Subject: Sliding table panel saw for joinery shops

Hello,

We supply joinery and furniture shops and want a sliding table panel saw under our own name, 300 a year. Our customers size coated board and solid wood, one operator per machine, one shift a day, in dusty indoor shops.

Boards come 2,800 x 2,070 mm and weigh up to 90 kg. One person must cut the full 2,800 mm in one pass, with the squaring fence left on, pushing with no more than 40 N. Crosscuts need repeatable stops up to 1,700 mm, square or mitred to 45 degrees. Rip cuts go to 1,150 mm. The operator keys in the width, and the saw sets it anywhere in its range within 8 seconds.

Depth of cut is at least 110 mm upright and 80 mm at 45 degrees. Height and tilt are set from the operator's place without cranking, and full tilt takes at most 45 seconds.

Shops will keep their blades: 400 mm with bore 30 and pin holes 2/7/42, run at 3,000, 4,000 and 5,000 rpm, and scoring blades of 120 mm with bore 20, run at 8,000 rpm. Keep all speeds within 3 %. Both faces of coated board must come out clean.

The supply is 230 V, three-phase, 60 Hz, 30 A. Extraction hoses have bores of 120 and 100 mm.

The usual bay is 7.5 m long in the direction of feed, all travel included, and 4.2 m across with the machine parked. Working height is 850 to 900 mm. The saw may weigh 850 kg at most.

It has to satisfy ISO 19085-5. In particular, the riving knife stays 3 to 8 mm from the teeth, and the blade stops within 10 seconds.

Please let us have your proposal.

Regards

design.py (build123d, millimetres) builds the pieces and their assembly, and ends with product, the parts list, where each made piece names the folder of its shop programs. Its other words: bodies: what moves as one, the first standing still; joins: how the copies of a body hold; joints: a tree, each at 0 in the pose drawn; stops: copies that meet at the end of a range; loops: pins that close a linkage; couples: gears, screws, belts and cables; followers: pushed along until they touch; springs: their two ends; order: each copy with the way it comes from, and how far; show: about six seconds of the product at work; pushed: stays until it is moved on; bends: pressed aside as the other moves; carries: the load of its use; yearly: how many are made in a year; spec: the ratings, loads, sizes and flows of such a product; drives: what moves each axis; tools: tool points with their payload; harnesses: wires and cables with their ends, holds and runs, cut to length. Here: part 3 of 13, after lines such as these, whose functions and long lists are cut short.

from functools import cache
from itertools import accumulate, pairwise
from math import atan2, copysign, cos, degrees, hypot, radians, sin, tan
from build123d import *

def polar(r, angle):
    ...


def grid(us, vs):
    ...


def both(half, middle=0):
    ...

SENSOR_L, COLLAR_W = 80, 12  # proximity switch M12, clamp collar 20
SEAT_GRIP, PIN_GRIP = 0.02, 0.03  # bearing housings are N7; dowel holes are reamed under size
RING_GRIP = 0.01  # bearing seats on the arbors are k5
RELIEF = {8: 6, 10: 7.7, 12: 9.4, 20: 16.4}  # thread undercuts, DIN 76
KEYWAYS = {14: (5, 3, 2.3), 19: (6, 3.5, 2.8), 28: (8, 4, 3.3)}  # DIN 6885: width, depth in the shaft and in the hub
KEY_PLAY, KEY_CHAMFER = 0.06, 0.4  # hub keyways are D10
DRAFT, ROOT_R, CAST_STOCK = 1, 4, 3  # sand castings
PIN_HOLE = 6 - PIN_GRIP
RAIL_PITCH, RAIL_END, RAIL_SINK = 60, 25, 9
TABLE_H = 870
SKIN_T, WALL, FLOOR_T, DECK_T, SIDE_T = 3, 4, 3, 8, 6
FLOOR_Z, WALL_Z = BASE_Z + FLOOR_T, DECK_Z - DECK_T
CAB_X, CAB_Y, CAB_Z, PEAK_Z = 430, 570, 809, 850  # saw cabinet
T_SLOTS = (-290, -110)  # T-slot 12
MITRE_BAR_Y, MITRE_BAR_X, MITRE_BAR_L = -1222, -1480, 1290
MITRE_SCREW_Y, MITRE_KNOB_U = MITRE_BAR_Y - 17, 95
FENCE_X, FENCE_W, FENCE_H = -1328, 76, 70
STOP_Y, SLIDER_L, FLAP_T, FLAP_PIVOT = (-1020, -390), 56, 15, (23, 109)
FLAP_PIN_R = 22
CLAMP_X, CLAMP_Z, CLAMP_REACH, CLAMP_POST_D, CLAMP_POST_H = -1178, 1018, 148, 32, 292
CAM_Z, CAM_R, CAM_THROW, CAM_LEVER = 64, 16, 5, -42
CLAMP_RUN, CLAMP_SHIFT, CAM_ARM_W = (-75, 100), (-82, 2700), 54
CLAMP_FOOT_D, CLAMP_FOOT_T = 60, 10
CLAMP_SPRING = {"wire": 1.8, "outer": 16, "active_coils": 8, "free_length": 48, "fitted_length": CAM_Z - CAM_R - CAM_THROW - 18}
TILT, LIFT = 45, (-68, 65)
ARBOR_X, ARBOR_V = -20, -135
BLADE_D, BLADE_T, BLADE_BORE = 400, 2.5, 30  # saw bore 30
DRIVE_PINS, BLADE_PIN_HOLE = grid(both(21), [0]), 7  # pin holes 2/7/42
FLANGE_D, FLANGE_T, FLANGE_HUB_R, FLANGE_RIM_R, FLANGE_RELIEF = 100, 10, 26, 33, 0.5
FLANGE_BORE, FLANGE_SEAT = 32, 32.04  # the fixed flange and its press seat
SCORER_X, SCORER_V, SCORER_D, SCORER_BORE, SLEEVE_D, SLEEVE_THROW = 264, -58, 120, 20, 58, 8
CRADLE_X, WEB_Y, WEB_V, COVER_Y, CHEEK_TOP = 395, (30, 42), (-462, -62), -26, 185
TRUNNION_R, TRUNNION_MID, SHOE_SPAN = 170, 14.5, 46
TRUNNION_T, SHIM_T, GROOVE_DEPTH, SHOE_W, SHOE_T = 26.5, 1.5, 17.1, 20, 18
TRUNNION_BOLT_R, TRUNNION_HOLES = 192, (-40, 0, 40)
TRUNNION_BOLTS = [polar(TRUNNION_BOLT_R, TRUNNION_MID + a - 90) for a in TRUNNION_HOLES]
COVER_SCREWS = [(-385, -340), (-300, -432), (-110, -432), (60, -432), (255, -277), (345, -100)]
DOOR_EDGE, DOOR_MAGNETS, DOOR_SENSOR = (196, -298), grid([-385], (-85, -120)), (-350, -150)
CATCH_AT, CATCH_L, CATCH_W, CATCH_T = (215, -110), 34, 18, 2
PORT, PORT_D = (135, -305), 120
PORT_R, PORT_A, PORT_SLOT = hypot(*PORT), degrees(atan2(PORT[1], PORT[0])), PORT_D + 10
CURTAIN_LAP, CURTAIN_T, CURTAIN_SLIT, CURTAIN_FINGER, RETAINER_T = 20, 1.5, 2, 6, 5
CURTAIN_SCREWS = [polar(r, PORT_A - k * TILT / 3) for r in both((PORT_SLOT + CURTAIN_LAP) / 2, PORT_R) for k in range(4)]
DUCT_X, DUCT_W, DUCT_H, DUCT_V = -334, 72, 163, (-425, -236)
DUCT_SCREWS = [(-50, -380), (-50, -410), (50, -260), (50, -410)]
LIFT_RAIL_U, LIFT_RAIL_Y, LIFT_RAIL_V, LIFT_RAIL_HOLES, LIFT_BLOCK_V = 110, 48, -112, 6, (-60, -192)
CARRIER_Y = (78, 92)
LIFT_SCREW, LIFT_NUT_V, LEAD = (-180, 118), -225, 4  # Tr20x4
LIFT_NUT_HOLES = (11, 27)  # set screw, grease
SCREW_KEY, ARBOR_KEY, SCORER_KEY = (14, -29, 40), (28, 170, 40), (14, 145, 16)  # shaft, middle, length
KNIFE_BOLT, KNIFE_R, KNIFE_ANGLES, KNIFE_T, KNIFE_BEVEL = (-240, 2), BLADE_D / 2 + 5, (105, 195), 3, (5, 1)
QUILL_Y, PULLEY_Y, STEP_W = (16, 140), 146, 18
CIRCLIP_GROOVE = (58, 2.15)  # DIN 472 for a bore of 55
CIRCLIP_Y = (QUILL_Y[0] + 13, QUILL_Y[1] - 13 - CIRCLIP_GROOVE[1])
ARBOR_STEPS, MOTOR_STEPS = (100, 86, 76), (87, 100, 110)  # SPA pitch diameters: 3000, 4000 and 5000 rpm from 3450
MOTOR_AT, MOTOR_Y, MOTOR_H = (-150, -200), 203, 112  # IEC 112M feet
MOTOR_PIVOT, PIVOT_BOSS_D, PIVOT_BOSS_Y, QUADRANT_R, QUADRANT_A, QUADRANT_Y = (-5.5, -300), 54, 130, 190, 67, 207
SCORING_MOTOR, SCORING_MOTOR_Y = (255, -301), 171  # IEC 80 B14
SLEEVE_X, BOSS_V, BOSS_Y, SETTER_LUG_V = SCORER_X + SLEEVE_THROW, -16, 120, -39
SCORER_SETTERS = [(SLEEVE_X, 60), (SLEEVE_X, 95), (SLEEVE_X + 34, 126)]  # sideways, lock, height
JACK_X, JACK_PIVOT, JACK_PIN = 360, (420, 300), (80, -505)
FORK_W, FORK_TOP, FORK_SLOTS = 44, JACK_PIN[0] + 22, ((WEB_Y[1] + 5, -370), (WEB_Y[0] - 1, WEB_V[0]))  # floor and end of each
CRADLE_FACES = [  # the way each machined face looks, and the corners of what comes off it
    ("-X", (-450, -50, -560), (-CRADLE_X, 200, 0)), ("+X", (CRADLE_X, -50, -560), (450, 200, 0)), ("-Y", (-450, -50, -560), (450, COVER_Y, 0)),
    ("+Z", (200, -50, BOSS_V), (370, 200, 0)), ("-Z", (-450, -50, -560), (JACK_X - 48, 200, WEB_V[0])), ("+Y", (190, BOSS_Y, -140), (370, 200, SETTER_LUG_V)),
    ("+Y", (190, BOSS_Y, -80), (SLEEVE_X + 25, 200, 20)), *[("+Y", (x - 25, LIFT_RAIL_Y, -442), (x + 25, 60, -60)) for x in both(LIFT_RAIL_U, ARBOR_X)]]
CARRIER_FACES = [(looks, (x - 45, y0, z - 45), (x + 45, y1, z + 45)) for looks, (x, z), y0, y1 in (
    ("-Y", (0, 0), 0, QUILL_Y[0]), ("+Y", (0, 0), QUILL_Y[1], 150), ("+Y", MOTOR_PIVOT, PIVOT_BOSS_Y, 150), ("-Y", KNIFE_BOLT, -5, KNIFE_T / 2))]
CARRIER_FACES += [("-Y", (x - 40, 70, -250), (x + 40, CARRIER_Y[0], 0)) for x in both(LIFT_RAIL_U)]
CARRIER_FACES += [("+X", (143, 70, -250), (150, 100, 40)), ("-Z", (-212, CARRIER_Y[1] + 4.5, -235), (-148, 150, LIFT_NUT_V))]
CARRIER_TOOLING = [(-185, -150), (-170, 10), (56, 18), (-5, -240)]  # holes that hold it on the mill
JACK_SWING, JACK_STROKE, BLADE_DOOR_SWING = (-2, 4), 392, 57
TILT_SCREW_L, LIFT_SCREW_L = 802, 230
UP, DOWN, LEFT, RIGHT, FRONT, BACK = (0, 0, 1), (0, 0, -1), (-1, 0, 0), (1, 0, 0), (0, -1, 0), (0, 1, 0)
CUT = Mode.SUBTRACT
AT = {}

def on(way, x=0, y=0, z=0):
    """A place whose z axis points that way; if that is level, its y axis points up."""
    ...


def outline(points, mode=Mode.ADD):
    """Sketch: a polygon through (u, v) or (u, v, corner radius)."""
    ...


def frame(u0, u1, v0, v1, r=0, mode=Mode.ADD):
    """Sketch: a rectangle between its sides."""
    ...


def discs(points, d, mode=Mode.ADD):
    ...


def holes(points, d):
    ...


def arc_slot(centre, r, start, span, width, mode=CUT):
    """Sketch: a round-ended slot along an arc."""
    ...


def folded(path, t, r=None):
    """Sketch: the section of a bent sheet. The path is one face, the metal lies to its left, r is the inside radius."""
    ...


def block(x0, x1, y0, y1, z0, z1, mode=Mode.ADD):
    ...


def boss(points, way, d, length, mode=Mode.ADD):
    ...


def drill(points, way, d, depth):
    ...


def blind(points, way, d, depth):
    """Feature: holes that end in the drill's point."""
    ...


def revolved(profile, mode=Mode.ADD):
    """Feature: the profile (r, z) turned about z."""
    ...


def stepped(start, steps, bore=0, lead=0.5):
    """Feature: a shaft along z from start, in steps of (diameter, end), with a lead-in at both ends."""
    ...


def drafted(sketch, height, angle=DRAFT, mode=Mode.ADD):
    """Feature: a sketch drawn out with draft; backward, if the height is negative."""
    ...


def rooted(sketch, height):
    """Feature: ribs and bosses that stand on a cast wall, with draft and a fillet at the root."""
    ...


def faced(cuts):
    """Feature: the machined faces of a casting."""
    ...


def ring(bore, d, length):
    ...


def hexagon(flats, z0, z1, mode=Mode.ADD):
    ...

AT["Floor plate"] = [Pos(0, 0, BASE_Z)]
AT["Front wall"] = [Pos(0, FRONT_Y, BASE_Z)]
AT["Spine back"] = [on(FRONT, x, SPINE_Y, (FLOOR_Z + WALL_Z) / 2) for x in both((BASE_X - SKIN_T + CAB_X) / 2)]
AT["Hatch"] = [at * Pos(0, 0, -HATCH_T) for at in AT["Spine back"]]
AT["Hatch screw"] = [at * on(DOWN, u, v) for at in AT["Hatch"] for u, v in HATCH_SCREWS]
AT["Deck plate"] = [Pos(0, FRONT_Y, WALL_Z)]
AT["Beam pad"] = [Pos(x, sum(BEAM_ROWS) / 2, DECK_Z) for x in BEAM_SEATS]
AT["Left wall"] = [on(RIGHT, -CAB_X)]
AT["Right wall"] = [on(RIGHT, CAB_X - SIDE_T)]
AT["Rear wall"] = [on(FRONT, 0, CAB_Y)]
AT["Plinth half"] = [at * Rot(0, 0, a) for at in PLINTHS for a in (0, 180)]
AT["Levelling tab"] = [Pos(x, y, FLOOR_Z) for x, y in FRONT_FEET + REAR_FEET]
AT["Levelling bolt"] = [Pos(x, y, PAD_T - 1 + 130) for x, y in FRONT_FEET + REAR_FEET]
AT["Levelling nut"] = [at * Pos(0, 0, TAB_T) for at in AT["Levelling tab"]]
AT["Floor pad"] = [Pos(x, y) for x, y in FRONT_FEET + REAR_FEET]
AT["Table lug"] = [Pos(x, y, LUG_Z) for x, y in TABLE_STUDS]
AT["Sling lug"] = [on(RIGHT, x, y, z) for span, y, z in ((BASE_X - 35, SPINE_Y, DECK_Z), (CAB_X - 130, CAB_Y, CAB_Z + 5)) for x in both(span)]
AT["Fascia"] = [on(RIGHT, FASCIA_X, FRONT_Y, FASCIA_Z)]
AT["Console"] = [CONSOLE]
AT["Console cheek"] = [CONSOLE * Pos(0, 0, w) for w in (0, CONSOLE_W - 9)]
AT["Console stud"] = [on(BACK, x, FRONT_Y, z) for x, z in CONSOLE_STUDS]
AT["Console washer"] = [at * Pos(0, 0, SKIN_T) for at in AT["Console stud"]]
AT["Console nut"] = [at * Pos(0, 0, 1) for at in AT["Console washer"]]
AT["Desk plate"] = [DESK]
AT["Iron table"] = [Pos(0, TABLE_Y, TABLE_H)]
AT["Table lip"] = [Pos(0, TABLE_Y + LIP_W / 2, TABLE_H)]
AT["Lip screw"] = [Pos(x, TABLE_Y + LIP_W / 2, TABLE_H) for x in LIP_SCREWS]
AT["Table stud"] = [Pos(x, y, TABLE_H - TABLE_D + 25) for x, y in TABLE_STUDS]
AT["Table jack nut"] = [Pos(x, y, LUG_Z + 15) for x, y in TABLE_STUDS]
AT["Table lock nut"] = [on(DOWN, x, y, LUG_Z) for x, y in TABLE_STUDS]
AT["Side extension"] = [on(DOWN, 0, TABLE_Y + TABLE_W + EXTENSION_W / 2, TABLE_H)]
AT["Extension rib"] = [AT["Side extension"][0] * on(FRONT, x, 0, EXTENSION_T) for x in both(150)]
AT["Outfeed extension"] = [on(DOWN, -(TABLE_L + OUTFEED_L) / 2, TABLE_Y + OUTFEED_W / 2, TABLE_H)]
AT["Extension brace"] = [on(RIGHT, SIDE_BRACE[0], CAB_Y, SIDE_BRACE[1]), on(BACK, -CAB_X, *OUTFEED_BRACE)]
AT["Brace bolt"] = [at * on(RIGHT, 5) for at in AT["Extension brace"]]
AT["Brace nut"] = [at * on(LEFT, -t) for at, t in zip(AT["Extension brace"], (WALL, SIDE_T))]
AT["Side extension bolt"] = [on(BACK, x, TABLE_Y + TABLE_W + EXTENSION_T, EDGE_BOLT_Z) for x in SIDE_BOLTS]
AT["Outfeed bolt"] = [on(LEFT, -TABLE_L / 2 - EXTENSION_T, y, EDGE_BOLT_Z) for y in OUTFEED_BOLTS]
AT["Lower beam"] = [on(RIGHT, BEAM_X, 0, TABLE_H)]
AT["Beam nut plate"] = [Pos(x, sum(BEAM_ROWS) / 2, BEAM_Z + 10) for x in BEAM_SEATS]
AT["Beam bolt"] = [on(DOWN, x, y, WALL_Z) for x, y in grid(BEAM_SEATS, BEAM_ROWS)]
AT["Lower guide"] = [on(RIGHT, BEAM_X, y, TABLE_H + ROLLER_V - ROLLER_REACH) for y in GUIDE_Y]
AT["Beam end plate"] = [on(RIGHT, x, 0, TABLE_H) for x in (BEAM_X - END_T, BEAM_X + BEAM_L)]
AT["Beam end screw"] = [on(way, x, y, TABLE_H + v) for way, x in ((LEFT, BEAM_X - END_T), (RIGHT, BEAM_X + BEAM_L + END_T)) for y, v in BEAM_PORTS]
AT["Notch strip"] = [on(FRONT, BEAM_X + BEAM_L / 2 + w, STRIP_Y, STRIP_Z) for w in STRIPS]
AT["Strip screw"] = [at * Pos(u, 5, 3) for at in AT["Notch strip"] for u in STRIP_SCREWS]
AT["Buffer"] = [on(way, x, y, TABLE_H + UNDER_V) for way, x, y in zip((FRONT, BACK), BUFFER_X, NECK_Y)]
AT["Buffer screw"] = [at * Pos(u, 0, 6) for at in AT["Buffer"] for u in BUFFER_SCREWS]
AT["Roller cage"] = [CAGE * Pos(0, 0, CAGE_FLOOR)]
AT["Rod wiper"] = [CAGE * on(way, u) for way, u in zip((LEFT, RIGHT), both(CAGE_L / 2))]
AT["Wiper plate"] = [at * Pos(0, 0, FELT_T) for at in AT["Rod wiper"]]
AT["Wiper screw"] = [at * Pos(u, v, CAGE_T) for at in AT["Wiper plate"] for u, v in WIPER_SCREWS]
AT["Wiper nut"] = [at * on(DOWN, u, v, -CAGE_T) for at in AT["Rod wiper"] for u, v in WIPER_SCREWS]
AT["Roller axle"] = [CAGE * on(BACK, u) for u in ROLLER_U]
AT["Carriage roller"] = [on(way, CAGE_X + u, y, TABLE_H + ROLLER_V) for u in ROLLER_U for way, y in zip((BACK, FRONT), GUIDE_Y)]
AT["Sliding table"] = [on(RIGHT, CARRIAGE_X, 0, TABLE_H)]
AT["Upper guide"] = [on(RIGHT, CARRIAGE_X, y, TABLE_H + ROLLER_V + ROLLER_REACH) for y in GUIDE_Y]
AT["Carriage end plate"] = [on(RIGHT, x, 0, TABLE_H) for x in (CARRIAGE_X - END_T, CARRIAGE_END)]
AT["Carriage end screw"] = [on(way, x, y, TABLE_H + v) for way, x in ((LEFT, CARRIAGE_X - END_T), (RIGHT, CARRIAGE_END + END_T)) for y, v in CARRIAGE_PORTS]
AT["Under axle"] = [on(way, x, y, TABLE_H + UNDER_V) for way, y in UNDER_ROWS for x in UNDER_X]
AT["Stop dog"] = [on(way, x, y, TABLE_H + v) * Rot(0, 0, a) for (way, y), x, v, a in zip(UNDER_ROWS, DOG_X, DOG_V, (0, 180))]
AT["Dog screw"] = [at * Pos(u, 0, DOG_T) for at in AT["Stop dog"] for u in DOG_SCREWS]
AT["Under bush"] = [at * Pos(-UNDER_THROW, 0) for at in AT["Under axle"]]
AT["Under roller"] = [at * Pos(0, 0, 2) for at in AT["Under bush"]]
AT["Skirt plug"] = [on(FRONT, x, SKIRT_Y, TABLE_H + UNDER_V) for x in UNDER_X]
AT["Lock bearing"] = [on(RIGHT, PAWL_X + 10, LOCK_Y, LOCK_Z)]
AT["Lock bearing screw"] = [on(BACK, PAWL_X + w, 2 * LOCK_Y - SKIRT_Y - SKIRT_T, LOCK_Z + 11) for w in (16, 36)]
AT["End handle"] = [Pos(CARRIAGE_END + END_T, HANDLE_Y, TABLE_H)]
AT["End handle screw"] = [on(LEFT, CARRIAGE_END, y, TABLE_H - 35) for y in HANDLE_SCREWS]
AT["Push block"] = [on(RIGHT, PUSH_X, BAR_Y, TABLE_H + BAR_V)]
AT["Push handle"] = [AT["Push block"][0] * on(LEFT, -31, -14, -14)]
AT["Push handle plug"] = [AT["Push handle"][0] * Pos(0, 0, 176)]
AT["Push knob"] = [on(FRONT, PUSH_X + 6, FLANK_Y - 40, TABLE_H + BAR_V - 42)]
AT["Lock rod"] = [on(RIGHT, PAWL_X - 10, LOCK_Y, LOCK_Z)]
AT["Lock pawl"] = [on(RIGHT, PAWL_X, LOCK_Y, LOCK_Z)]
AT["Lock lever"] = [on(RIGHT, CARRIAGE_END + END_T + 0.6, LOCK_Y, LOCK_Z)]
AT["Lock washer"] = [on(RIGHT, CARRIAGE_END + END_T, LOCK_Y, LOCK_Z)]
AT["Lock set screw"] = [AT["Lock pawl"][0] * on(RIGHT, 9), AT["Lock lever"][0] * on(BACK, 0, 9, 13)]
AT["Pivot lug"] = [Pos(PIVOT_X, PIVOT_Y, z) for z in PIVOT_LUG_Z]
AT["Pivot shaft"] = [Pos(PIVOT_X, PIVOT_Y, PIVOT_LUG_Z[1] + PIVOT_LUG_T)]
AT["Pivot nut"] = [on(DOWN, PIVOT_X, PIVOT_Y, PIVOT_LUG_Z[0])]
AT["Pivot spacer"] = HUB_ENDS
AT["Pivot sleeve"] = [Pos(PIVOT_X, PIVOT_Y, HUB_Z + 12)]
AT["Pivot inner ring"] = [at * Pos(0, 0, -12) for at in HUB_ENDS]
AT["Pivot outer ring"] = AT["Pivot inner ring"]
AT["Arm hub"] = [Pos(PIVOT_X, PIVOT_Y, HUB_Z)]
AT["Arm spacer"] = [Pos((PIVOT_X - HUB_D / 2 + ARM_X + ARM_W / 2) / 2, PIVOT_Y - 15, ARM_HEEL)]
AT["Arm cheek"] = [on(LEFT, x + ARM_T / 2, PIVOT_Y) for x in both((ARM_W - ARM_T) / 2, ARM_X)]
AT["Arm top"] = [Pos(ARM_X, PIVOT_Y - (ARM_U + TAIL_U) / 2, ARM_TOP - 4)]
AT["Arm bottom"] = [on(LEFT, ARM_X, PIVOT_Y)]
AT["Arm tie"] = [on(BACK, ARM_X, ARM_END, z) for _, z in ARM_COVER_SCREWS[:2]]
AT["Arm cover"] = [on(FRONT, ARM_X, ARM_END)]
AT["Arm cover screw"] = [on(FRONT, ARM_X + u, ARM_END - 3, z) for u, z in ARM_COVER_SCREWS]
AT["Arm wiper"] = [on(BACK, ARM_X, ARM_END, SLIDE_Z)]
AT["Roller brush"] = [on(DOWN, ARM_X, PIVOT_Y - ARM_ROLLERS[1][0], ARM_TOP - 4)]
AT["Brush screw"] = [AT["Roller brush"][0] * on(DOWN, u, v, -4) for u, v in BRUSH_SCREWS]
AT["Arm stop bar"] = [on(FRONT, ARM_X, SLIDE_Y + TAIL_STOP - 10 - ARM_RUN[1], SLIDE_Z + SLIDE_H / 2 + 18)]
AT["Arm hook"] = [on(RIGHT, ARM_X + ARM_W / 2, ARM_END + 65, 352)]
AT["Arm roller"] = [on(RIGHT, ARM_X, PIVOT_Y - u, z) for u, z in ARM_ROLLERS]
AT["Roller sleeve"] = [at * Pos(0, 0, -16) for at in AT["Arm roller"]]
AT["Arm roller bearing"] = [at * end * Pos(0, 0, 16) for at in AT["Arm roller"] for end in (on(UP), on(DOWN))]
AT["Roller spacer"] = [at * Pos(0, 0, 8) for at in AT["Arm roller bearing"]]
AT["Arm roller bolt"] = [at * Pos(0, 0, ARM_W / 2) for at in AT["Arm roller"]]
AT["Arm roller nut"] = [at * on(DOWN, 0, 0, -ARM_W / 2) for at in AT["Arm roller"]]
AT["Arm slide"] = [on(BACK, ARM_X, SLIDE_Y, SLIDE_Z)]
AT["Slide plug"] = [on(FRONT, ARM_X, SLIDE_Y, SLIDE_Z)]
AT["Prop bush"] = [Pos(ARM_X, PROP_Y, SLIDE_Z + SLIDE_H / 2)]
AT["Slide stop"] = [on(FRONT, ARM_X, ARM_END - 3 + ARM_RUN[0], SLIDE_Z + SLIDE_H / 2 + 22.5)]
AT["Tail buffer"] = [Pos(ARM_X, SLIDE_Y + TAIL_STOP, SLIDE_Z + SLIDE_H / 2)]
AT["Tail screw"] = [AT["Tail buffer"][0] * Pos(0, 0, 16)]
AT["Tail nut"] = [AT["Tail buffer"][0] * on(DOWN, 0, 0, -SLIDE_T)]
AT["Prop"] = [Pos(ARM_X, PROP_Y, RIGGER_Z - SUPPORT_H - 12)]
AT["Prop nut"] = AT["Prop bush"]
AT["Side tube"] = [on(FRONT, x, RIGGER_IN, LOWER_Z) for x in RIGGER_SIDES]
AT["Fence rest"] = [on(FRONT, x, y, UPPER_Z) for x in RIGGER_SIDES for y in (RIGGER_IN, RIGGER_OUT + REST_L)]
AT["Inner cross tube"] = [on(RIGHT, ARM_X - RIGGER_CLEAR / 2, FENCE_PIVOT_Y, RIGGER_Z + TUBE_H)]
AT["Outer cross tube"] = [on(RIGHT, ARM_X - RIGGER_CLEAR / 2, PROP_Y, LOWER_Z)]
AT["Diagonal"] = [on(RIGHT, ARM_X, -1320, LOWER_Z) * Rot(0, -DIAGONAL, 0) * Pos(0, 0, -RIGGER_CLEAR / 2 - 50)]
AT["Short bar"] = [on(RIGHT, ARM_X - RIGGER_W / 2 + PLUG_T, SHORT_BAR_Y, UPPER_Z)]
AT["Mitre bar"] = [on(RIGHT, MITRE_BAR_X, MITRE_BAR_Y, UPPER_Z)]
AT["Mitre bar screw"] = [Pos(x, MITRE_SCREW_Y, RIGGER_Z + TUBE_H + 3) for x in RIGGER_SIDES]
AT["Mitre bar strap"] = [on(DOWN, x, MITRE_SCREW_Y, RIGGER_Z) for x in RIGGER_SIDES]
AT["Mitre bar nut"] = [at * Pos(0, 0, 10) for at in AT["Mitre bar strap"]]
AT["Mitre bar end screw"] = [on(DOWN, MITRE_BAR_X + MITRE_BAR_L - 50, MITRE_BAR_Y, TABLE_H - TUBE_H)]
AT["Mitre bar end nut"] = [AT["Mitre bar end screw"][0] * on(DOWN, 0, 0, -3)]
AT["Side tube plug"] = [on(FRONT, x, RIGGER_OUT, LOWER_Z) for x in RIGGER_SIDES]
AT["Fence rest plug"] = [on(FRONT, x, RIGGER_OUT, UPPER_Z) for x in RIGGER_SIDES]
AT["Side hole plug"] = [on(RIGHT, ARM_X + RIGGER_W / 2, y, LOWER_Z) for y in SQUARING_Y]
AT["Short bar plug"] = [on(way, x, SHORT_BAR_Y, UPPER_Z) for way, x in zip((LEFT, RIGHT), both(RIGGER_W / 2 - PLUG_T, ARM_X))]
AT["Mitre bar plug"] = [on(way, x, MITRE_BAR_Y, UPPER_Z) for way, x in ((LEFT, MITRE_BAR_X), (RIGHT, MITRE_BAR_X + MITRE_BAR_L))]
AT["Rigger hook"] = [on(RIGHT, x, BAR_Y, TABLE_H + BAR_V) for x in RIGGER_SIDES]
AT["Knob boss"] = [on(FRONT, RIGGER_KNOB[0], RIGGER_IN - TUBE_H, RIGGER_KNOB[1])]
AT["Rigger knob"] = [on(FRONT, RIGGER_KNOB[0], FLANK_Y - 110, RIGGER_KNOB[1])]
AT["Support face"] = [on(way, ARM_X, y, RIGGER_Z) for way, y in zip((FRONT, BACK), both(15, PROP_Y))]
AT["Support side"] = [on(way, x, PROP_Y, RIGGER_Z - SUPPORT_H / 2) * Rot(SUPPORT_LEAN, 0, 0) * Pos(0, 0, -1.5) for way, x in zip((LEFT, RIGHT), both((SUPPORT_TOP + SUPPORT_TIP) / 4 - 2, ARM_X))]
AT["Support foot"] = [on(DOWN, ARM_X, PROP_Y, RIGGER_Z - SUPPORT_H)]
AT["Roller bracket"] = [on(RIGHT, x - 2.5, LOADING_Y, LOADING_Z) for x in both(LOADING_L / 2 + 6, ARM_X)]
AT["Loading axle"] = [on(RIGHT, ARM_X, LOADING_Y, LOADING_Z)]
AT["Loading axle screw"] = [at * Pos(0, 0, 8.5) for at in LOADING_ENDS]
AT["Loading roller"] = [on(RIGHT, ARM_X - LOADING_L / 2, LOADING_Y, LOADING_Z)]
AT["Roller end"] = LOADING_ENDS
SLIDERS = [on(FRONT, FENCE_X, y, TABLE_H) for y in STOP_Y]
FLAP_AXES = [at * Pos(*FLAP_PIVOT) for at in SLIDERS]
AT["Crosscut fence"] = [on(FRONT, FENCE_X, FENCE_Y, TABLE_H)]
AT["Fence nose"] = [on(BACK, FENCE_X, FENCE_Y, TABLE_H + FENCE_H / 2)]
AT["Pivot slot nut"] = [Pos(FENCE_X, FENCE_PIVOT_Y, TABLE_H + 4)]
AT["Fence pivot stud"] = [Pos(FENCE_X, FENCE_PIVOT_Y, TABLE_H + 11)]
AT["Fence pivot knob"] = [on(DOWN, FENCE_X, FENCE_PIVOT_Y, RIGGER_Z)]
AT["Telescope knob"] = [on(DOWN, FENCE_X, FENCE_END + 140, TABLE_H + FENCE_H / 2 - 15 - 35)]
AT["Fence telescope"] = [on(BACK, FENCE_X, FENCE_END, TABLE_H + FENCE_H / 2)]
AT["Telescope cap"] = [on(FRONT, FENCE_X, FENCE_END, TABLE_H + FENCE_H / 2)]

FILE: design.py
AT["Mitre slider"] = [on(DOWN, FENCE_X - MITRE_KNOB_U / 2, MITRE_BAR_Y, TABLE_H - 3)]
AT["Mitre pin"] = [Pos(FENCE_X, MITRE_BAR_Y, TABLE_H - 15)]
AT["Mitre knob"] = [Pos(FENCE_X - MITRE_KNOB_U, MITRE_BAR_Y, TABLE_H)]
AT["Stop slider"] = SLIDERS
AT["Stop knob"] = [at * on(BACK, 0, FENCE_H - 11 + 50, -SLIDER_L / 2) for at in SLIDERS]
AT["Flap screw"] = [at * Pos(0, 0, 16) for at in FLAP_AXES]
AT["Flap washer"] = [at * Pos(0, 0, FLAP_T + 0.3) for at in FLAP_AXES]
AT["Flap pin"] = [at * Pos(0, -FLAP_PIN_R, -10) for at in FLAP_AXES]
AT["Stop flap"] = [at * Pos(0, 0, 0.2) * Rot(0, 0, a) for at, a in zip(FLAP_AXES, (0, 90))]


# --- Eccentric clamp


@cache
def make_clamp_post():
    with BuildPart() as p:
        stepped(-18, [(10, CLAMP_FOOT_T - 3), (RELIEF[10], CLAMP_FOOT_T), (CLAMP_POST_D - 0.1, CLAMP_POST_H)], lead=1)
        drill([(-CLAMP_POST_D / 2, 0, 30)], RIGHT, 8, CLAMP_POST_D)  # for a tommy bar
    return p.part


@cache
def make_clamp_foot():  # spreads the post's moment along the lips of the T-slot
    return ring(10.5, CLAMP_FOOT_D, CLAMP_FOOT_T)


@cache
def make_t_nut():
    with BuildPart() as p:
        block(-9, 9, -9, 9, -7, 0)
        block(-9, 9, -5.8, 5.8, 0, 7)
        Hole(5)
    return p.part


@cache
def make_clamp_arm():
    nose = CLAMP_REACH + 22
    with BuildPart() as p:
        with BuildSketch(Plane.XZ):
            outline([(-34, 0, 4), (nose, 0, 4), (nose, CAM_Z + 20, 20), (CLAMP_REACH - 22, CAM_Z + 20, 20), (CLAMP_REACH - 34, 38, 14), (-34, 38, 4)])
            holes([(CLAMP_REACH, CAM_Z)], 12)
        extrude(amount=22, both=True)
        block(CLAMP_REACH - 50, nose, -9, 9, 38, CAM_Z + 20, CUT)
        drill([(0, 0)], UP, CLAMP_POST_D, 38)
        drill([(CLAMP_REACH, 0)], UP, 12, 38)
        drill([(CLAMP_REACH, 0, 12)], UP, 18, 26)
        drill([(0, 0, 19)], LEFT, 10, 34)
    return p.part


@cache
def make_clamp_cam():
    with BuildPart() as p:
        with BuildSketch():
            discs([(0, -CAM_THROW)], 2 * CAM_R)
            holes([(0, 0)], 12)
        extrude(amount=8.8, both=True)
        drill([(0, 0)], LEFT, 6, CAM_R)
    return p.part


@cache
def make_cam_shaft():
    with BuildPart() as p:
        stepped(-22, [(11.95, 22.3), (22, CAM_ARM_W + 10)])
        drill([(-11, 0, CAM_ARM_W)], RIGHT, 9.5, 22)
    return p.part


@cache
def make_cam_lever():
    with BuildPart() as p:
        stepped(-9.5, [(9.54, 11), (10, 120), (RELIEF[8], 122.5), (8, 134)], lead=0.8)
    return p.part


@cache
def make_ball_knob():
    with BuildPart() as p:
        with BuildSketch(Plane.XZ):
            discs([(0, 18)], 40)
            frame(0, 20.5, 0, 37.8, mode=Mode.INTERSECT)
        revolve(axis=Axis.Z)
        drill([(0, 0)], UP, 8, 18)
    return p.part


@cache
def make_clamp_plunger():
    with BuildPart() as p:
        stepped(-115.5, [(8, -106.5), (RELIEF[8], -104), (11.9, -6), (17.5, 0)], lead=0.8)
    return p.part


@cache
def make_clamp_spring():
    return ring(CLAMP_SPRING["outer"] - 2 * CLAMP_SPRING["wire"], CLAMP_SPRING["outer"], CLAMP_SPRING["fitted_length"])


@cache
def make_clamp_pad():
    with BuildPart() as p:
        revolved([(4, -12), (33, -12), (33, -6), (12, 0), (4, 0)])
    return p.part


CLAMP = Pos(CLAMP_X, T_SLOTS[0], CLAMP_Z)
CAM = CLAMP * on(FRONT, CLAMP_REACH, 0, CAM_Z)
AT["Clamp post"] = [Pos(CLAMP_X, T_SLOTS[0], TABLE_H)]
AT["Clamp foot"] = AT["Clamp post"]
AT["T nut"] = [Pos(CLAMP_X, T_SLOTS[0], TABLE_H - 11.5)]
AT["Clamp arm"] = [CLAMP]
AT["Clamp arm lever"] = [CLAMP * on(LEFT, 0.05 - CLAMP_POST_D / 2 - 30, 0, 19) * Rot(0, 0, -90)]
AT["Clamp spring"] = [CLAMP * Pos(CLAMP_REACH, 0, 12)]
AT["Clamp cam"] = [CAM]
AT["Cam set screw"] = [CAM * on(LEFT, -11.975)]
AT["Cam shaft"] = [CAM * Rot(0, 0, CAM_LEVER)]
AT["Cam lever"] = [AT["Cam shaft"][0] * on(RIGHT, 0, 0, CAM_ARM_W)]
AT["Ball knob"] = [AT["Cam lever"][0] * Pos(0, 0, 120)]
AT["Clamp plunger"] = [CLAMP * Pos(CLAMP_REACH, 0, CAM_Z - CAM_R - CAM_THROW)]
AT["Clamp pad"] = [AT["Clamp plunger"][0] * Pos(0, 0, -104)]


# --- Saw unit: cradle and tilt


def trunnion_sector():
    """Sketch: the outline of a trunnion, about the tilt axis."""
    Circle(TRUNNION_R + 35)
    Circle(TRUNNION_R - 28, mode=CUT)
    outline([(0, 0), polar(400, -90 - 55), polar(400, -90 + 55)], Mode.INTERSECT)
    fillet(vertices(), 8)


def trunnion_casting():
    with BuildSketch(Plane.XY.offset(-CAST_STOCK)) as sector:
        trunnion_sector()
    extrude(sector.sketch, TRUNNION_T + 2 * CAST_STOCK, taper=DRAFT)


@cache
def make_trunnion():
    """The ends of the groove stop the tilt."""
    span = SHOE_SPAN + TILT + 0.2
    with BuildPart() as p:
        trunnion_casting()
        block(-300, 300, -300, 0, 0, TRUNNION_T, Mode.INTERSECT)
        with BuildSketch(Plane.XY.offset(TRUNNION_T)):
            arc_slot((0, 0), TRUNNION_R, -90 - span / 2, span, SHOE_W + 0.1, Mode.ADD)
        extrude(amount=-GROOVE_DEPTH, mode=CUT)
        drill([polar(TRUNNION_BOLT_R, a - 90) for a in TRUNNION_HOLES], UP, 10, TRUNNION_T)
        drill([(0, -TRUNNION_R)], UP, 6, TRUNNION_T)
    return p.part


@cache
def make_trunnion_shim():
    """It slips over the slackened bolts. Its thickness is picked at assembly, 0.3 to 3 in one or two leaves, for 0.1 to 0.3 of end play in the cradle."""
    with BuildPart() as p:
        with BuildSketch():
            trunnion_sector()
            for u, v in [(0, -TRUNNION_R), *[polar(TRUNNION_BOLT_R, a - 90) for a in TRUNNION_HOLES]]:
                SlotCenterPoint((u, v - 20), (u, v), 11, mode=CUT)
        extrude(amount=SHIM_T)
    return p.part


@cache
def make_trunnion_shoe():
    with BuildPart() as p:
        with BuildSketch():
            arc_slot((0, 0), TRUNNION_R, -90 - SHOE_SPAN / 2, SHOE_SPAN, SHOE_W, Mode.ADD)
        extrude(amount=SHOE_T)
        with Locations(*[(u, v, SHOE_T) for u, v in SHOE_HOLES]):
            CounterBoreHole(4.5, 7, 9)
    return p.part


def cradle_casting():
    """Feature: the cradle as cast. It parts in the back of its web."""
    (front, back), (bottom, top), side = WEB_Y, WEB_V, CRADLE_X + 5.5
    low, toe, high, lug = bottom - 5, JACK_PIN[1] - 22, BOSS_V + 5, SCORER_SETTERS[2][0] + 22
    with BuildPart(mode=Mode.PRIVATE) as blank:
        with BuildSketch(Plane.XZ.offset(-back)) as rim:  # with slots for arbor and knife
            outline([(-side, low), (JACK_X - 38, low), (JACK_X - 38, toe), (side, toe), (side, top), (lug, top), (lug, high), (SLEEVE_X - 38, high),
                     (SLEEVE_X - 38, top), (-side, top)])
            fillet(vertices(), 6)
            frame(*both(FLANGE_D / 2 + 3, ARBOR_X), -255, 0, 44, CUT)  # the fixed flange passes at assembly
            frame(*both(24, ARBOR_X + KNIFE_BOLT[0]), -232, 0, 8, CUT)
        drafted(rim.sketch, 80)
        drafted(rim.sketch, -150)
    block(-450, 450, front, back, -570, 30)
    with BuildSketch(Plane.XZ.offset(-front)) as channel:  # the wall round the blades
        folded([(-390.5, 0), (-390.5, -437.5), (102.5, -437.5), (350.5, -189.5), (350.5, 0)], 11, 11)
        discs(COVER_SCREWS + DOOR_MAGNETS, 21)
        offset(amount=5)
        offset(amount=-5)
    rooted(channel.sketch, front - COVER_Y + CAST_STOCK)
    with BuildSketch(Plane.XZ.offset(-back)) as ribs:
        for x in both(CRADLE_X + 5):  # cheeks for the shoes
            frame(*both(20, x), -225, -40, 6)
        frame(-420, JACK_X - 50, -490, bottom + 14, 6)  # bottom rib, with the shelf for the lift
        frame(JACK_X - 39, JACK_X - FORK_W / 2 + 4, -545, -385, 6)  # fork for the tilt nut
        frame(JACK_X + FORK_W / 2 - 4, 420, -545, -385, 6)
        outline([(SLEEVE_X - 39, 0), (SLEEVE_X - 39, SCORER_V - 39, 30), (SLEEVE_X + 38, SCORER_V - 39, 30),
                 (SLEEVE_X + 38, SETTER_LUG_V + 1, 5), (335, SETTER_LUG_V + 1), (335, 0)])
    rooted(ribs.sketch, back - CHEEK_TOP)
    with BuildSketch(Plane.XZ.offset(-back)) as beds:
        for x in both(LIFT_RAIL_U, ARBOR_X):
            frame(*both(14, x), -438, -82, 4)
    rooted(beds.sketch, back - LIFT_RAIL_Y - CAST_STOCK)
    with BuildSketch(Plane.YZ) as slopes:
        outline([(195, -100), (60, -225), (60, -380), (back + 8, -380), (FORK_TOP, -470, 20), (FORK_TOP, toe, 20), (JACK_PIN[0], toe - 30), (195, toe - 30)])
    extrude(Pos(JACK_X - 44, 0) * slopes.sketch, 120, mode=CUT)
    with BuildSketch(Plane.YZ.offset(-430)) as slope:
        outline([(195, -100), (55, -230), (195, -230)])
    extrude(slope.sketch, 60, mode=CUT)
    with BuildSketch(Plane.XY.offset(-500)) as beside_shelf:
        left, right = both(48, ARBOR_X + LIFT_SCREW[0])
        outline([(-430, 70), (left - 20, 70, 12), (left, LIFT_SCREW[1] + 42, 12), (right, LIFT_SCREW[1] + 42, 12), (right + 4, 70, 4), (JACK_X - 46, 70), (JACK_X - 46, 195), (-430, 195)])
    extrude(beside_shelf.sketch, 56, mode=CUT)
    block(SLEEVE_X - 50, 350, 140, 195, -110, 10, CUT)
    add(blank.part, mode=Mode.INTERSECT)
    with BuildSketch(Plane.XZ.offset(-front)) as outlet:
        frame(*both(DUCT_W / 2 - 3, DUCT_X + 1), DUCT_V[0] + 8, DUCT_V[1] - 4, 14)
    drafted(outlet.sketch, front - back, 2 * DRAFT, CUT)


@cache
def make_cradle():
    (front, back), bottom = WEB_Y, WEB_V[0]
    screw = (ARBOR_X + LIFT_SCREW[0], LIFT_SCREW[1])
    with BuildPart() as p:
        cradle_casting()
        faced(CRADLE_FACES)
        for floor, end in FORK_SLOTS:
            with BuildSketch(Plane.XZ.offset(-floor)):
                frame(*both(FORK_W / 2, JACK_X), -560, end, 10)
            extrude(amount=-100, mode=CUT)
        drill([(CRADLE_X, *JACK_PIN)], LEFT, 12, 80)
        drill([(x, *JACK_PIN) for x in both(FORK_W / 2 + 15, JACK_X - 3)], RIGHT, 20, 6)
        for way, x in zip((RIGHT, LEFT), both(CRADLE_X)):
            drill([(x, *polar(TRUNNION_R, a - 90 + SHOE_MID)) for a in SHOE_ANGLES], way, 8, 16)
            drill([(x, 85, -95)], way, 25, 16)  # for a sling
        drill([(SLEEVE_X, front, SCORER_V)], BACK, SLEEVE_D, 100)
        for (x, y), d in zip(SCORER_SETTERS, (14, 8, 8)):
            drill([(x, y, BOSS_V)], DOWN, d, 30)
        drill([(*screw, bottom)], UP, 55, 3)  # worm box 030
        drill([(*screw, bottom)], UP, 24, 15)
        drill([(screw[0] + u, screw[1] + v, bottom) for u, v in WORM_HOLES], UP, 6.6, 15)
        drill([(screw[0] + u, screw[1] + v, bottom + 12) for u, v in WORM_HOLES], UP, 12, 3)
        drill([(x, LIFT_RAIL_Y, LIFT_RAIL_V - k * RAIL_PITCH) for x in both(LIFT_RAIL_U, ARBOR_X) for k in range(LIFT_RAIL_HOLES)], FRONT, 5, 18)  # rail beds 20
        blind([(DUCT_X + u, back, v) for u, v in DUCT_SCREWS], FRONT, 6, 16)
        drill([(SCORING_MOTOR[0] + u, back, SCORING_MOTOR[1] + v) for u, v in MOUNT_SCREWS], FRONT, 8, 16)
        blind([(x, COVER_Y, v) for x, v in COVER_SCREWS], BACK, 6, 16)
        drill([(x, COVER_Y, v) for x, v in DOOR_MAGNETS], BACK, 12.1, 4)
        drill([(DOOR_SENSOR[0], back, DOOR_SENSOR[1])], FRONT, 12, back - front)
    return p.part


@cache
def make_chip_cover():
    x, v = DOOR_EDGE
    with BuildPart() as p:
        with BuildSketch():
            outline([(-394, v - 1), (-394, -441, 20), (104, -441, 20), (354, -191, 20), (354, -58, 4), (x + 1, -58, 4), (x + 1, v - 1)])
            holes(COVER_SCREWS, 6.6)
            holes([CATCH_AT], 5.3)
        extrude(amount=2)
    return p.part


@cache
def make_blade_door():
    with BuildPart() as p:
        with BuildSketch():
            frame(-394, DOOR_EDGE[0] - 1, DOOR_EDGE[1] + 1, -58, 4)
            holes([(150, -95)], 24)
        extrude(amount=2)
    return p.part


@cache
def make_door_catch():
    """A turn button that lies over the edge of the blade door."""
    with BuildPart() as p:
        with BuildSketch():
            with Locations((-CATCH_L / 4, 0)):
                SlotCenterToCenter(1.5 * CATCH_L, CATCH_W)
            holes([(0, 0)], 5.3)
        extrude(amount=CATCH_T)
    return p.part


@cache
def make_chip_duct():
    w = DUCT_W / 2
    with BuildPart() as p:
        with BuildSketch(Plane.XY.offset(DUCT_V[0])):
            folded([(-w - 24, 0), (-w, 0), (-w, DUCT_H), (w + 2, DUCT_H)], 2)
        extrude(amount=DUCT_V[1] - DUCT_V[0])
        drill([(0, PORT[0] - WEB_Y[1], PORT[1])], LEFT, PORT_D - 7, DUCT_W)
        drill([(u, 0, v) for u, v in DUCT_SCREWS], BACK, 6.6, 2)
    return p.part


@cache
def make_duct_lid():
    """The duct's inner wall, with its floor and roof folded from it."""
    w, (floor, roof) = DUCT_W / 2, DUCT_V
    with BuildPart() as p:
        with BuildSketch(Plane.XZ.offset(-DUCT_H)):
            folded([(-w, floor), (w + 2, floor), (w + 2, roof), (-w, roof)], 2)
        extrude(amount=DUCT_H - 5)
        for v in (floor, roof - 2):
            block(-w, w - 3, 0, 5, v, v + 2)
        with BuildSketch(Plane.XY.offset(floor + 5)):
            folded([(w, DUCT_H), (w, 0), (w + 24, 0)], 2)
        extrude(amount=roof - floor - 10)
        block(-w, 3 - w, DUCT_H - 3, DUCT_H, floor, roof, CUT)  # clears the duct's bend
        drill([(u, 0, v) for u, v in DUCT_SCREWS], BACK, 6.6, 2)
    return p.part


@cache
def make_duct_collar():
    with BuildPart() as p:
        add(ring(PORT_D - 7.4, PORT_D - 3.4, 43))
        drill([(-PORT_D, 0, 34)], RIGHT, 3.4, 2 * PORT_D)
    return p.part


@cache
def make_dust_port():
    with BuildPart() as p:
        add(ring(PORT_D - 3, PORT_D, 110))
        drill([(-PORT_D, 0, 16)], RIGHT, 4.6, 2 * PORT_D)
    return p.part


@cache
def make_slot_curtain():
    """Rubber fingers that close the slot in which the dust port swings."""
    with BuildPart() as p:
        with BuildSketch():
            arc_slot((0, 0), PORT_R, PORT_A, -TILT, PORT_SLOT + 2 * CURTAIN_LAP, Mode.ADD)
            arc_slot((0, 0), PORT_R, PORT_A, -TILT - 10, CURTAIN_SLIT)
            with Locations(*[Rot(0, 0, PORT_A - a) * Pos(PORT_R, 0) for a in range(15, TILT + 1, CURTAIN_FINGER)]):
                SlotOverall(PORT_D + 4, CURTAIN_SLIT, mode=CUT)
            holes([PORT], PORT_D)
            holes(CURTAIN_SCREWS, 6)
        extrude(amount=CURTAIN_T)
    return p.part


@cache
def make_curtain_retainer():
    with BuildPart() as p:
        with BuildSketch():
            arc_slot((0, 0), PORT_R, PORT_A, -TILT, PORT_SLOT + 2 * CURTAIN_LAP, Mode.ADD)
            arc_slot((0, 0), PORT_R, PORT_A, -TILT, PORT_SLOT)
            holes(CURTAIN_SCREWS, 5)
        extrude(amount=RETAINER_T)
    return p.part


def keyway(bore, z0, z1):
    width, _, depth = KEYWAYS[bore]
    block(0, bore / 2 + depth, *both((width + KEY_PLAY) / 2), z0, z1, CUT)


def key_shape(d, z, length, mode=CUT):
    """Feature: a round-ended key, or its seat, on the +x side of a shaft."""
    width, sunk, depth = KEYWAYS[d]
    with BuildSketch(Plane.YZ.offset(d / 2 - sunk)) as section:
        with Locations((0, z)):
            SlotOverall(length, width, rotation=90)
    extrude(section.sketch, sunk + depth - 0.3, mode=mode)


@cache
def make_key(d, z, length):
    with BuildPart() as p:
        key_shape(d, z, length, Mode.ADD)
        chamfer(p.edges().group_by(Axis.X)[-1], KEY_CHAMFER)
    return p.part

@cache
def make_gearmotor_case():  # worm box 030 with a 24 V motor
    with BuildPart() as p:
        with BuildSketch():
            frame(-40, 40, -57, 40, 10)
        extrude(amount=-58)
        boss([(0, 0, -60.5)], UP, 54.95, 63)
        boss([(-40, -30, -30)], LEFT, 56, 135)
        drill([(0, 0, -60.5)], UP, 25.1, 63)
        drill(WORM_HOLES, DOWN, 6, 11)
    return p.part


@cache
def make_gearmotor_hub():
    with BuildPart() as p:
        stepped(-60.5, [(25, 2.5)], bore=14)
        keyway(14, -61, 3)
    return p.part


def lead_screw(length):
    with BuildPart() as p:
        stepped(-60, [(13.98, 2.5), (20, length)], lead=1)
        key_shape(*SCREW_KEY)
        blind([(0, 0, -60)], UP, 5, 14)
    return p.part


@cache
def make_lift_screw():
    return lead_screw(LIFT_SCREW_L)


@cache
def make_tilt_screw():
    return lead_screw(TILT_SCREW_L)


@cache
def make_tilt_nut():
    with BuildPart() as p:
        Box(FORK_W - 0.4, 36, 44)
        Hole(10)
        drill([(-FORK_W / 2, 0)], RIGHT, 10, FORK_W)
        drill([(0, -18, 12)], BACK, 6, 18)
    return p.part


@cache
def make_jack_block():
    with BuildPart() as p:
        block(-40, 40, -35, 35, -28, 15)
        drill([(0, 0, -28)], UP, 24, 43)
        drill([(0, 0, -28)], UP, 55, 3)
        drill([(u, v, -28) for u, v in WORM_HOLES], UP, 6.6, 43)
        for way, x in zip((RIGHT, LEFT), both(40)):
            blind([(x, 0)], way, 10, 15)
    return p.part


@cache
def make_jack_lug():
    y, z = JACK_PIVOT
    with BuildPart() as p:
        with BuildSketch():
            outline([(-35, FLOOR_Z - z), (CAB_Y - WALL - y, FLOOR_Z - z), (CAB_Y - WALL - y, -100), (16, -80, 10), (16, 16, 15), (-20, 16, 15)])
            holes([(0, 0)], 12)
        extrude(amount=6, both=True)
    return p.part


@cache
def make_jack_pin():
    with BuildPart() as p:
        stepped(-9, [(10, -2), (RELIEF[10], 0), (11.95, 12.4), (18, 18)])
        hexagon(6, 14, 18, CUT)
        blind([(0, 0, 18)], DOWN, 6.1, 5.5)
    return p.part


SAW = Pos(0, 0, TABLE_H)
SHOE_MID, SHOE_ANGLES = TRUNNION_MID + TILT / 2, (-15, 0, 15)
SHOE_HOLES = [polar(TRUNNION_R, a - 90) for a in SHOE_ANGLES]
WORM_HOLES = [polar(32.5, a) for a in range(45, 360, 90)]
MOUNT_SCREWS = grid(both(88), both(45))
JACK_RUN, JACK_RISE = JACK_PIVOT[0] - JACK_PIN[0], TABLE_H + JACK_PIN[1] - JACK_PIVOT[1]
JACK = on(FRONT, JACK_X, *JACK_PIVOT) * Rot(-degrees(atan2(JACK_RISE, JACK_RUN)), 0, 0)
TILT_DRIVE = JACK * Pos(0, 0, -28) * Rot(0, 0, -90)
LIFT_DRIVE = SAW * Pos(ARBOR_X + LIFT_SCREW[0], LIFT_SCREW[1], WEB_V[0])
DOOR_PINS = [SAW * on(way, x, COVER_Y - 8.02, DOOR_EDGE[1]) for way, x in ((RIGHT, -300), (LEFT, 100))]
AT["Trunnion shim"] = [SAW * on(way, s * (SIDE_T - CAB_X)) * Rot(0, 0, s * TRUNNION_MID) for way, s in ((RIGHT, 1), (LEFT, -1))]
AT["Trunnion"] = [at * Pos(0, 0, SHIM_T) for at in AT["Trunnion shim"]]
AT["Trunnion bolt"] = [SAW * on(way, x, y, v) for way, x in ((LEFT, -CAB_X), (RIGHT, CAB_X)) for y, v in TRUNNION_BOLTS]
AT["Trunnion nipple"] = [at * on(DOWN, 0, -TRUNNION_R) for at in AT["Trunnion"]]
AT["Jack lug"] = [on(RIGHT, x, *JACK_PIVOT) for x in both(46.2, JACK_X)]
AT["Jack block"] = [JACK]
AT["Jack pin"] = [JACK * on(LEFT, -40), JACK * on(RIGHT, 40)]
AT["Tilt gearmotor"] = [TILT_DRIVE]
AT["Tilt gearmotor screw"] = [JACK * Pos(u, v, 15) for u, v in WORM_HOLES]
AT["Tilt gearmotor hub"] = [TILT_DRIVE]
AT["Tilt screw"] = [TILT_DRIVE]
AT["Tilt key"] = [TILT_DRIVE]
AT["Tilt end washer"] = [TILT_DRIVE * on(DOWN, 0, 0, -60.5)]
AT["Tilt end screw"] = [TILT_DRIVE * on(DOWN, 0, 0, -62.5)]
AT["Tilt nut"] = [JACK * Pos(0, 0, hypot(JACK_RUN, JACK_RISE))]
AT["Tilt nut pin"] = [AT["Tilt nut"][0] * on(LEFT, -21.8), AT["Tilt nut"][0] * on(RIGHT, 21.8)]
AT["Tilt nipple"] = [AT["Tilt nut"][0] * on(FRONT, 0, -18, 12)]
AT["Tilt collar"] = [AT["Tilt nut"][0] * Pos(0, 0, z) for z in (-22.5 - COLLAR_W, JACK_STROKE + 22.5)]
AT["Cradle"] = [SAW]
AT["Trunnion shoe"] = [SAW * on(way, s * CRADLE_X) * Rot(0, 0, s * SHOE_MID) for way, s in ((LEFT, -1), (RIGHT, 1))]
AT["Shoe screw"] = [at * Pos(u, v, SHOE_T - 9) for at in AT["Trunnion shoe"] for u, v in SHOE_HOLES]
AT["Chip cover"] = [SAW * on(FRONT, 0, COVER_Y)]
AT["Chip cover screw"] = [SAW * on(FRONT, x, COVER_Y - 2, v) for x, v in COVER_SCREWS]
AT["Catch washer"] = [AT["Chip cover"][0] * Pos(*CATCH_AT, 2)]
AT["Door catch"] = [AT["Catch washer"][0] * Pos(0, 0, 0.5)]
AT["Catch screw"] = [AT["Door catch"][0] * Pos(0, 0, CATCH_T)]
AT["Catch nut"] = [AT["Chip cover"][0] * on(DOWN, *CATCH_AT)]
AT["Blade door pin"] = [at * Rot(0, 0, a) for at, a in zip(DOOR_PINS, (-45, -135))]
AT["Blade door magnet"] = [SAW * on(BACK, x, COVER_Y, v) for x, v in DOOR_MAGNETS]
AT["Door sensor"] = [SAW * on(BACK, DOOR_SENSOR[0], COVER_Y + 2, DOOR_SENSOR[1])]
AT["Door sensor nut"] = [SAW * on(BACK, DOOR_SENSOR[0], WEB_Y[1], DOOR_SENSOR[1])]
AT["Wall mount"] = [on(RIGHT, SIDE_T - CAB_X, 330, 750) * Rot(0, 0, 90), *[on(RIGHT, SIDE_T - CAB_X, 400, z) for z in range(650, 200, -110)]]
AT["Chip duct"] = [SAW * Pos(DUCT_X, WEB_Y[1])]
AT["Duct lid"] = AT["Chip duct"]
AT["Duct collar"] = [SAW * on(LEFT, DUCT_X - DUCT_W / 2 - 2, *PORT)]
AT["Duct screw"] = [AT["Chip duct"][0] * on(BACK, u, 2, v) for u, v in DUCT_SCREWS]
AT["Dust port"] = [AT["Duct collar"][0] * Pos(0, 0, 18)]
AT["Dust port screw"] = [AT["Dust port"][0] * on(way, u, 0, 16) for way, u in zip((LEFT, RIGHT), both(PORT_D / 2))]
AT["Slot curtain"] = [SAW * on(RIGHT, SIDE_T - CAB_X)]
AT["Curtain retainer"] = [AT["Slot curtain"][0] * Pos(0, 0, CURTAIN_T)]
AT["Curtain screw"] = [SAW * on(LEFT, -CAB_X, y, v) for y, v in CURTAIN_SCREWS]
AT["Blade door"] = [SAW * on(FRONT, 0, COVER_Y)]
AT["Blade door socket"] = [at * Rot(0, 0, a) for at, a in zip(DOOR_PINS, (45, 135))]


# --- Saw unit: lift, arbor and main drive


def carrier_casting():
    """Feature: the lift carrier as cast, without the core of its quill. It parts in the back of its plate."""
    front, back = CARRIER_Y[0] + 2, CARRIER_Y[1]
    with BuildSketch(Plane.XZ.offset(-back)) as rim:
        outline([(-265, -30, 10), (-212, -70, 30), (-212, -240, 12), (-56, -240, 20), (-40, -334, 33), (29, -334, 33), (45, -240, 20), (145, -240, 15),
                 (145, 32, 15), (50, 32, 12), (30, 45, 30), (-30, 45, 30), (-50, 32, 12), (-265, 32, 10)])
    drafted(rim.sketch, back - front, 2 * DRAFT)
    with BuildSketch(Plane.XZ.offset(-front)) as window:
        frame(-60, 45, -205, -70, 25)
    drafted(window.sketch, front - back, 2 * DRAFT, CUT)
    for y, height, d, at in ((front, front - QUILL_Y[0], 78, (0, 0)), (back, back - QUILL_Y[1], 78, (0, 0)), (back, back - PIVOT_BOSS_Y, PIVOT_BOSS_D, MOTOR_PIVOT)):
        with BuildSketch(Plane.XZ.offset(-y)) as hub:
            discs([at], d)
        rooted(hub.sketch, height + copysign(CAST_STOCK, height))
    with BuildSketch(Plane.XZ.offset(-front)) as pads:
        for x in both(LIFT_RAIL_U):
            frame(*both(26, x), -234, -18, 5)
    rooted(pads.sketch, 2 + CAST_STOCK)
    with BuildSketch(Plane.XZ.offset(-front)) as knife_arm:
        frame(*both(19, KNIFE_BOLT[0]), -21, 26, 6)
    rooted(knife_arm.sketch, front - KNIFE_T / 2 + CAST_STOCK)
    with BuildSketch(Plane.XZ.offset(-back)) as lug:
        frame(*both(26, LIFT_SCREW[0]), LIFT_NUT_V - CAST_STOCK, LIFT_NUT_V + 40, 5)
    rooted(lug.sketch, back - QUILL_Y[1])


@cache
def make_lift_carrier():
    """The origin is the centre of the blade."""
    front, back = CARRIER_Y
    with BuildPart() as p:
        carrier_casting()
        faced(CARRIER_FACES)
        drill([(x, back, z) for x, z in CARRIER_SCREWS], FRONT, 5.5, back - front)
        drill([(x, back, z) for x, z in CARRIER_TOOLING], FRONT, 6.6, back - front)
        drill([(0, QUILL_Y[0])], BACK, 55 - SEAT_GRIP, QUILL_Y[1] - QUILL_Y[0])  # housing seats 6006
        drill([(0, y) for y in CIRCLIP_Y], BACK, *CIRCLIP_GROOVE)
        drill([(MOTOR_PIVOT[0], front, MOTOR_PIVOT[1])], BACK, 30, 60)
        drill([(QUADRANT_POST[0], front, QUADRANT_POST[1])], BACK, 12, back - front)
        blind([(KNIFE_BOLT[0], KNIFE_T / 2, KNIFE_BOLT[1])], BACK, 12, 28)
        drill([(*LIFT_SCREW, LIFT_NUT_V)], UP, 34, 40)
        drill([(*LIFT_SCREW, LIFT_NUT_V + z) for z in LIFT_NUT_HOLES], LEFT, 6, 27)
    return p.part


@cache
def make_lift_nut():
    with BuildPart() as p:
        stepped(-8, [(42, 0), (33.98, 40)], bore=20)
        drill([(0, 0, LIFT_NUT_HOLES[1])], LEFT, 4, 17)
    return p.part


@cache
def make_arbor():
    """A key in the socket of its nose holds it while the nut is undone."""
    with BuildPart() as p:
        stepped(-21, [(24, -11), (21.7, -9), (BLADE_BORE - 0.02, BLADE_T / 2 + 1), (FLANGE_SEAT, BLADE_T / 2 + FLANGE_T), (37, QUILL_Y[0]),
                      (30 + RING_GRIP, QUILL_Y[1] - 0.5), (27.98, ARBOR_END - 1)], lead=1)
        key_shape(*ARBOR_KEY)
        blind([(0, 0, ARBOR_END - 1)], DOWN, 10, 28)
        hexagon(10, -21, -13, CUT)
        blind([(0, 0, -21)], UP, 10.2, 10)
    return p.part


def flange_blank(d, relief=0):
    bore, rim = d / 2, FLANGE_D / 2
    face = [(bore, relief), (FLANGE_RIM_R, relief), (FLANGE_RIM_R, 0)] if relief else [(bore, 0)]
    with BuildPart(mode=Mode.PRIVATE) as p:
        revolved([*face, (rim, 0), (rim, 4), (FLANGE_HUB_R, FLANGE_T), (bore, FLANGE_T)])
    return p.part


@cache
def make_fixed_flange():
    """Pressed on the arbor. Its two pins drive blade and loose flange, so that braking can't undo the nut."""
    with BuildPart() as p:
        add(flange_blank(FLANGE_BORE))
        add(ring(2 * FLANGE_HUB_R, 2 * FLANGE_RIM_R, FLANGE_RELIEF), mode=CUT)
        drill(DRIVE_PINS, UP, PIN_HOLE, FLANGE_T)
    return p.part


@cache
def make_blade_flange():
    """The loose flange presses with its rim alone."""
    with BuildPart() as p:
        add(flange_blank(BLADE_BORE, FLANGE_RELIEF))
        drill(DRIVE_PINS, UP, 6.4, FLANGE_T)
    return p.part


@cache
def make_arbor_nut():  # M24 x 1.5, left hand
    with BuildPart() as p:
        hexagon(36, 0, 10)
        Hole(12)
    return p.part


@cache
def make_circlip():
    eyes = [polar(25, a) for a in both(14, 90)]
    with BuildPart() as p:
        with BuildSketch():
            Circle(CIRCLIP_GROOVE[0] / 2)
            holes([(0, 1)], 50)
            discs(eyes, 7)
            holes(eyes, 2.5)
            frame(*both(3), 0, 30, mode=CUT)
        extrude(amount=2)
    return p.part


@cache
def make_arbor_spacer():
    return ring(30.1, 37, QUILL_Y[1] - QUILL_Y[0] - 26)


@cache
def make_saw_blade(d, bore, teeth, depth, slots=0):
    """A large blade has expansion slots and holes for the drive pins."""
    pitch, r = 360 / teeth, d / 2
    with BuildPart() as p:
        with BuildSketch():
            Polygon(*[polar(radius, (k + share) * pitch) for k in range(teeth) for radius, share in ((r - depth, 0.1), (r, 0), (r - 0.25 * depth, 0.45), (r - depth, 0.8))], align=None)
            Circle(bore / 2, mode=CUT)
            if slots:
                holes(DRIVE_PINS, BLADE_PIN_HOLE)
                with PolarLocations(r - 4 * depth, slots, 0.9 * pitch):
                    Circle(3, mode=CUT)
                    Rectangle(3 * depth + 1, 1.5, align=(Align.MIN, Align.CENTER), mode=CUT)
        extrude(amount=BLADE_T / 2, both=True)
    return p.part


def step_pulley(pitch_diameters, hub):
    """Three SPA grooves of 34 degrees on a keyed bore 28."""
    rim = []
    for k, d in enumerate(pitch_diameters):
        r, z, flank = d / 2, (k + 0.5) * STEP_W, tan(radians(17))
        mouth, root = 5.5 + 2.75 * flank, 5.5 - 11 * flank
        rim += [(r + 2.75, k * STEP_W), (r + 2.75, z - mouth), (r - 11, z - root), (r - 11, z + root), (r + 2.75, z + mouth), (r + 2.75, (k + 1) * STEP_W)]
    with BuildPart() as p:
        revolved([(14, 0), *rim, (14, 3 * STEP_W)])
        revolved([(14, hub[0]), (18.5, hub[0]), (18.5, hub[1]), (14, hub[1])])
        keyway(28, -10, 70)
    return p.part


@cache
def make_arbor_pulley():
    return step_pulley(ARBOR_STEPS, (QUILL_Y[1] - PULLEY_Y, 0))


@cache
def make_motor_pulley():
    with BuildPart() as p:
        add(step_pulley(MOTOR_STEPS, (-3, MOTOR_Y - PULLEY_Y)))
        drill([(0, 0, STEP_W / 2)], LEFT, 8, 50)
    return p.part


def belt_loop(r0, r1, distance, mode=Mode.ADD):
    """Sketch: two circles on the x axis and their outer tangents."""
    a = degrees(atan2((distance**2 - (r1 - r0) ** 2) ** 0.5, r0 - r1))
    (x0, y0), (x1, y1) = polar(r0, a), polar(r1, a)
    with BuildLine() as line:
        ThreePointArc((x0, y0), (-r0, 0), (x0, -y0))
        Line((x0, -y0), (distance + x1, -y1))
        ThreePointArc((distance + x1, -y1), (distance + r1, 0), (distance + x1, y1))
        Line((distance + x1, y1), (x0, y0))
    make_face(line.edges(), mode=mode)
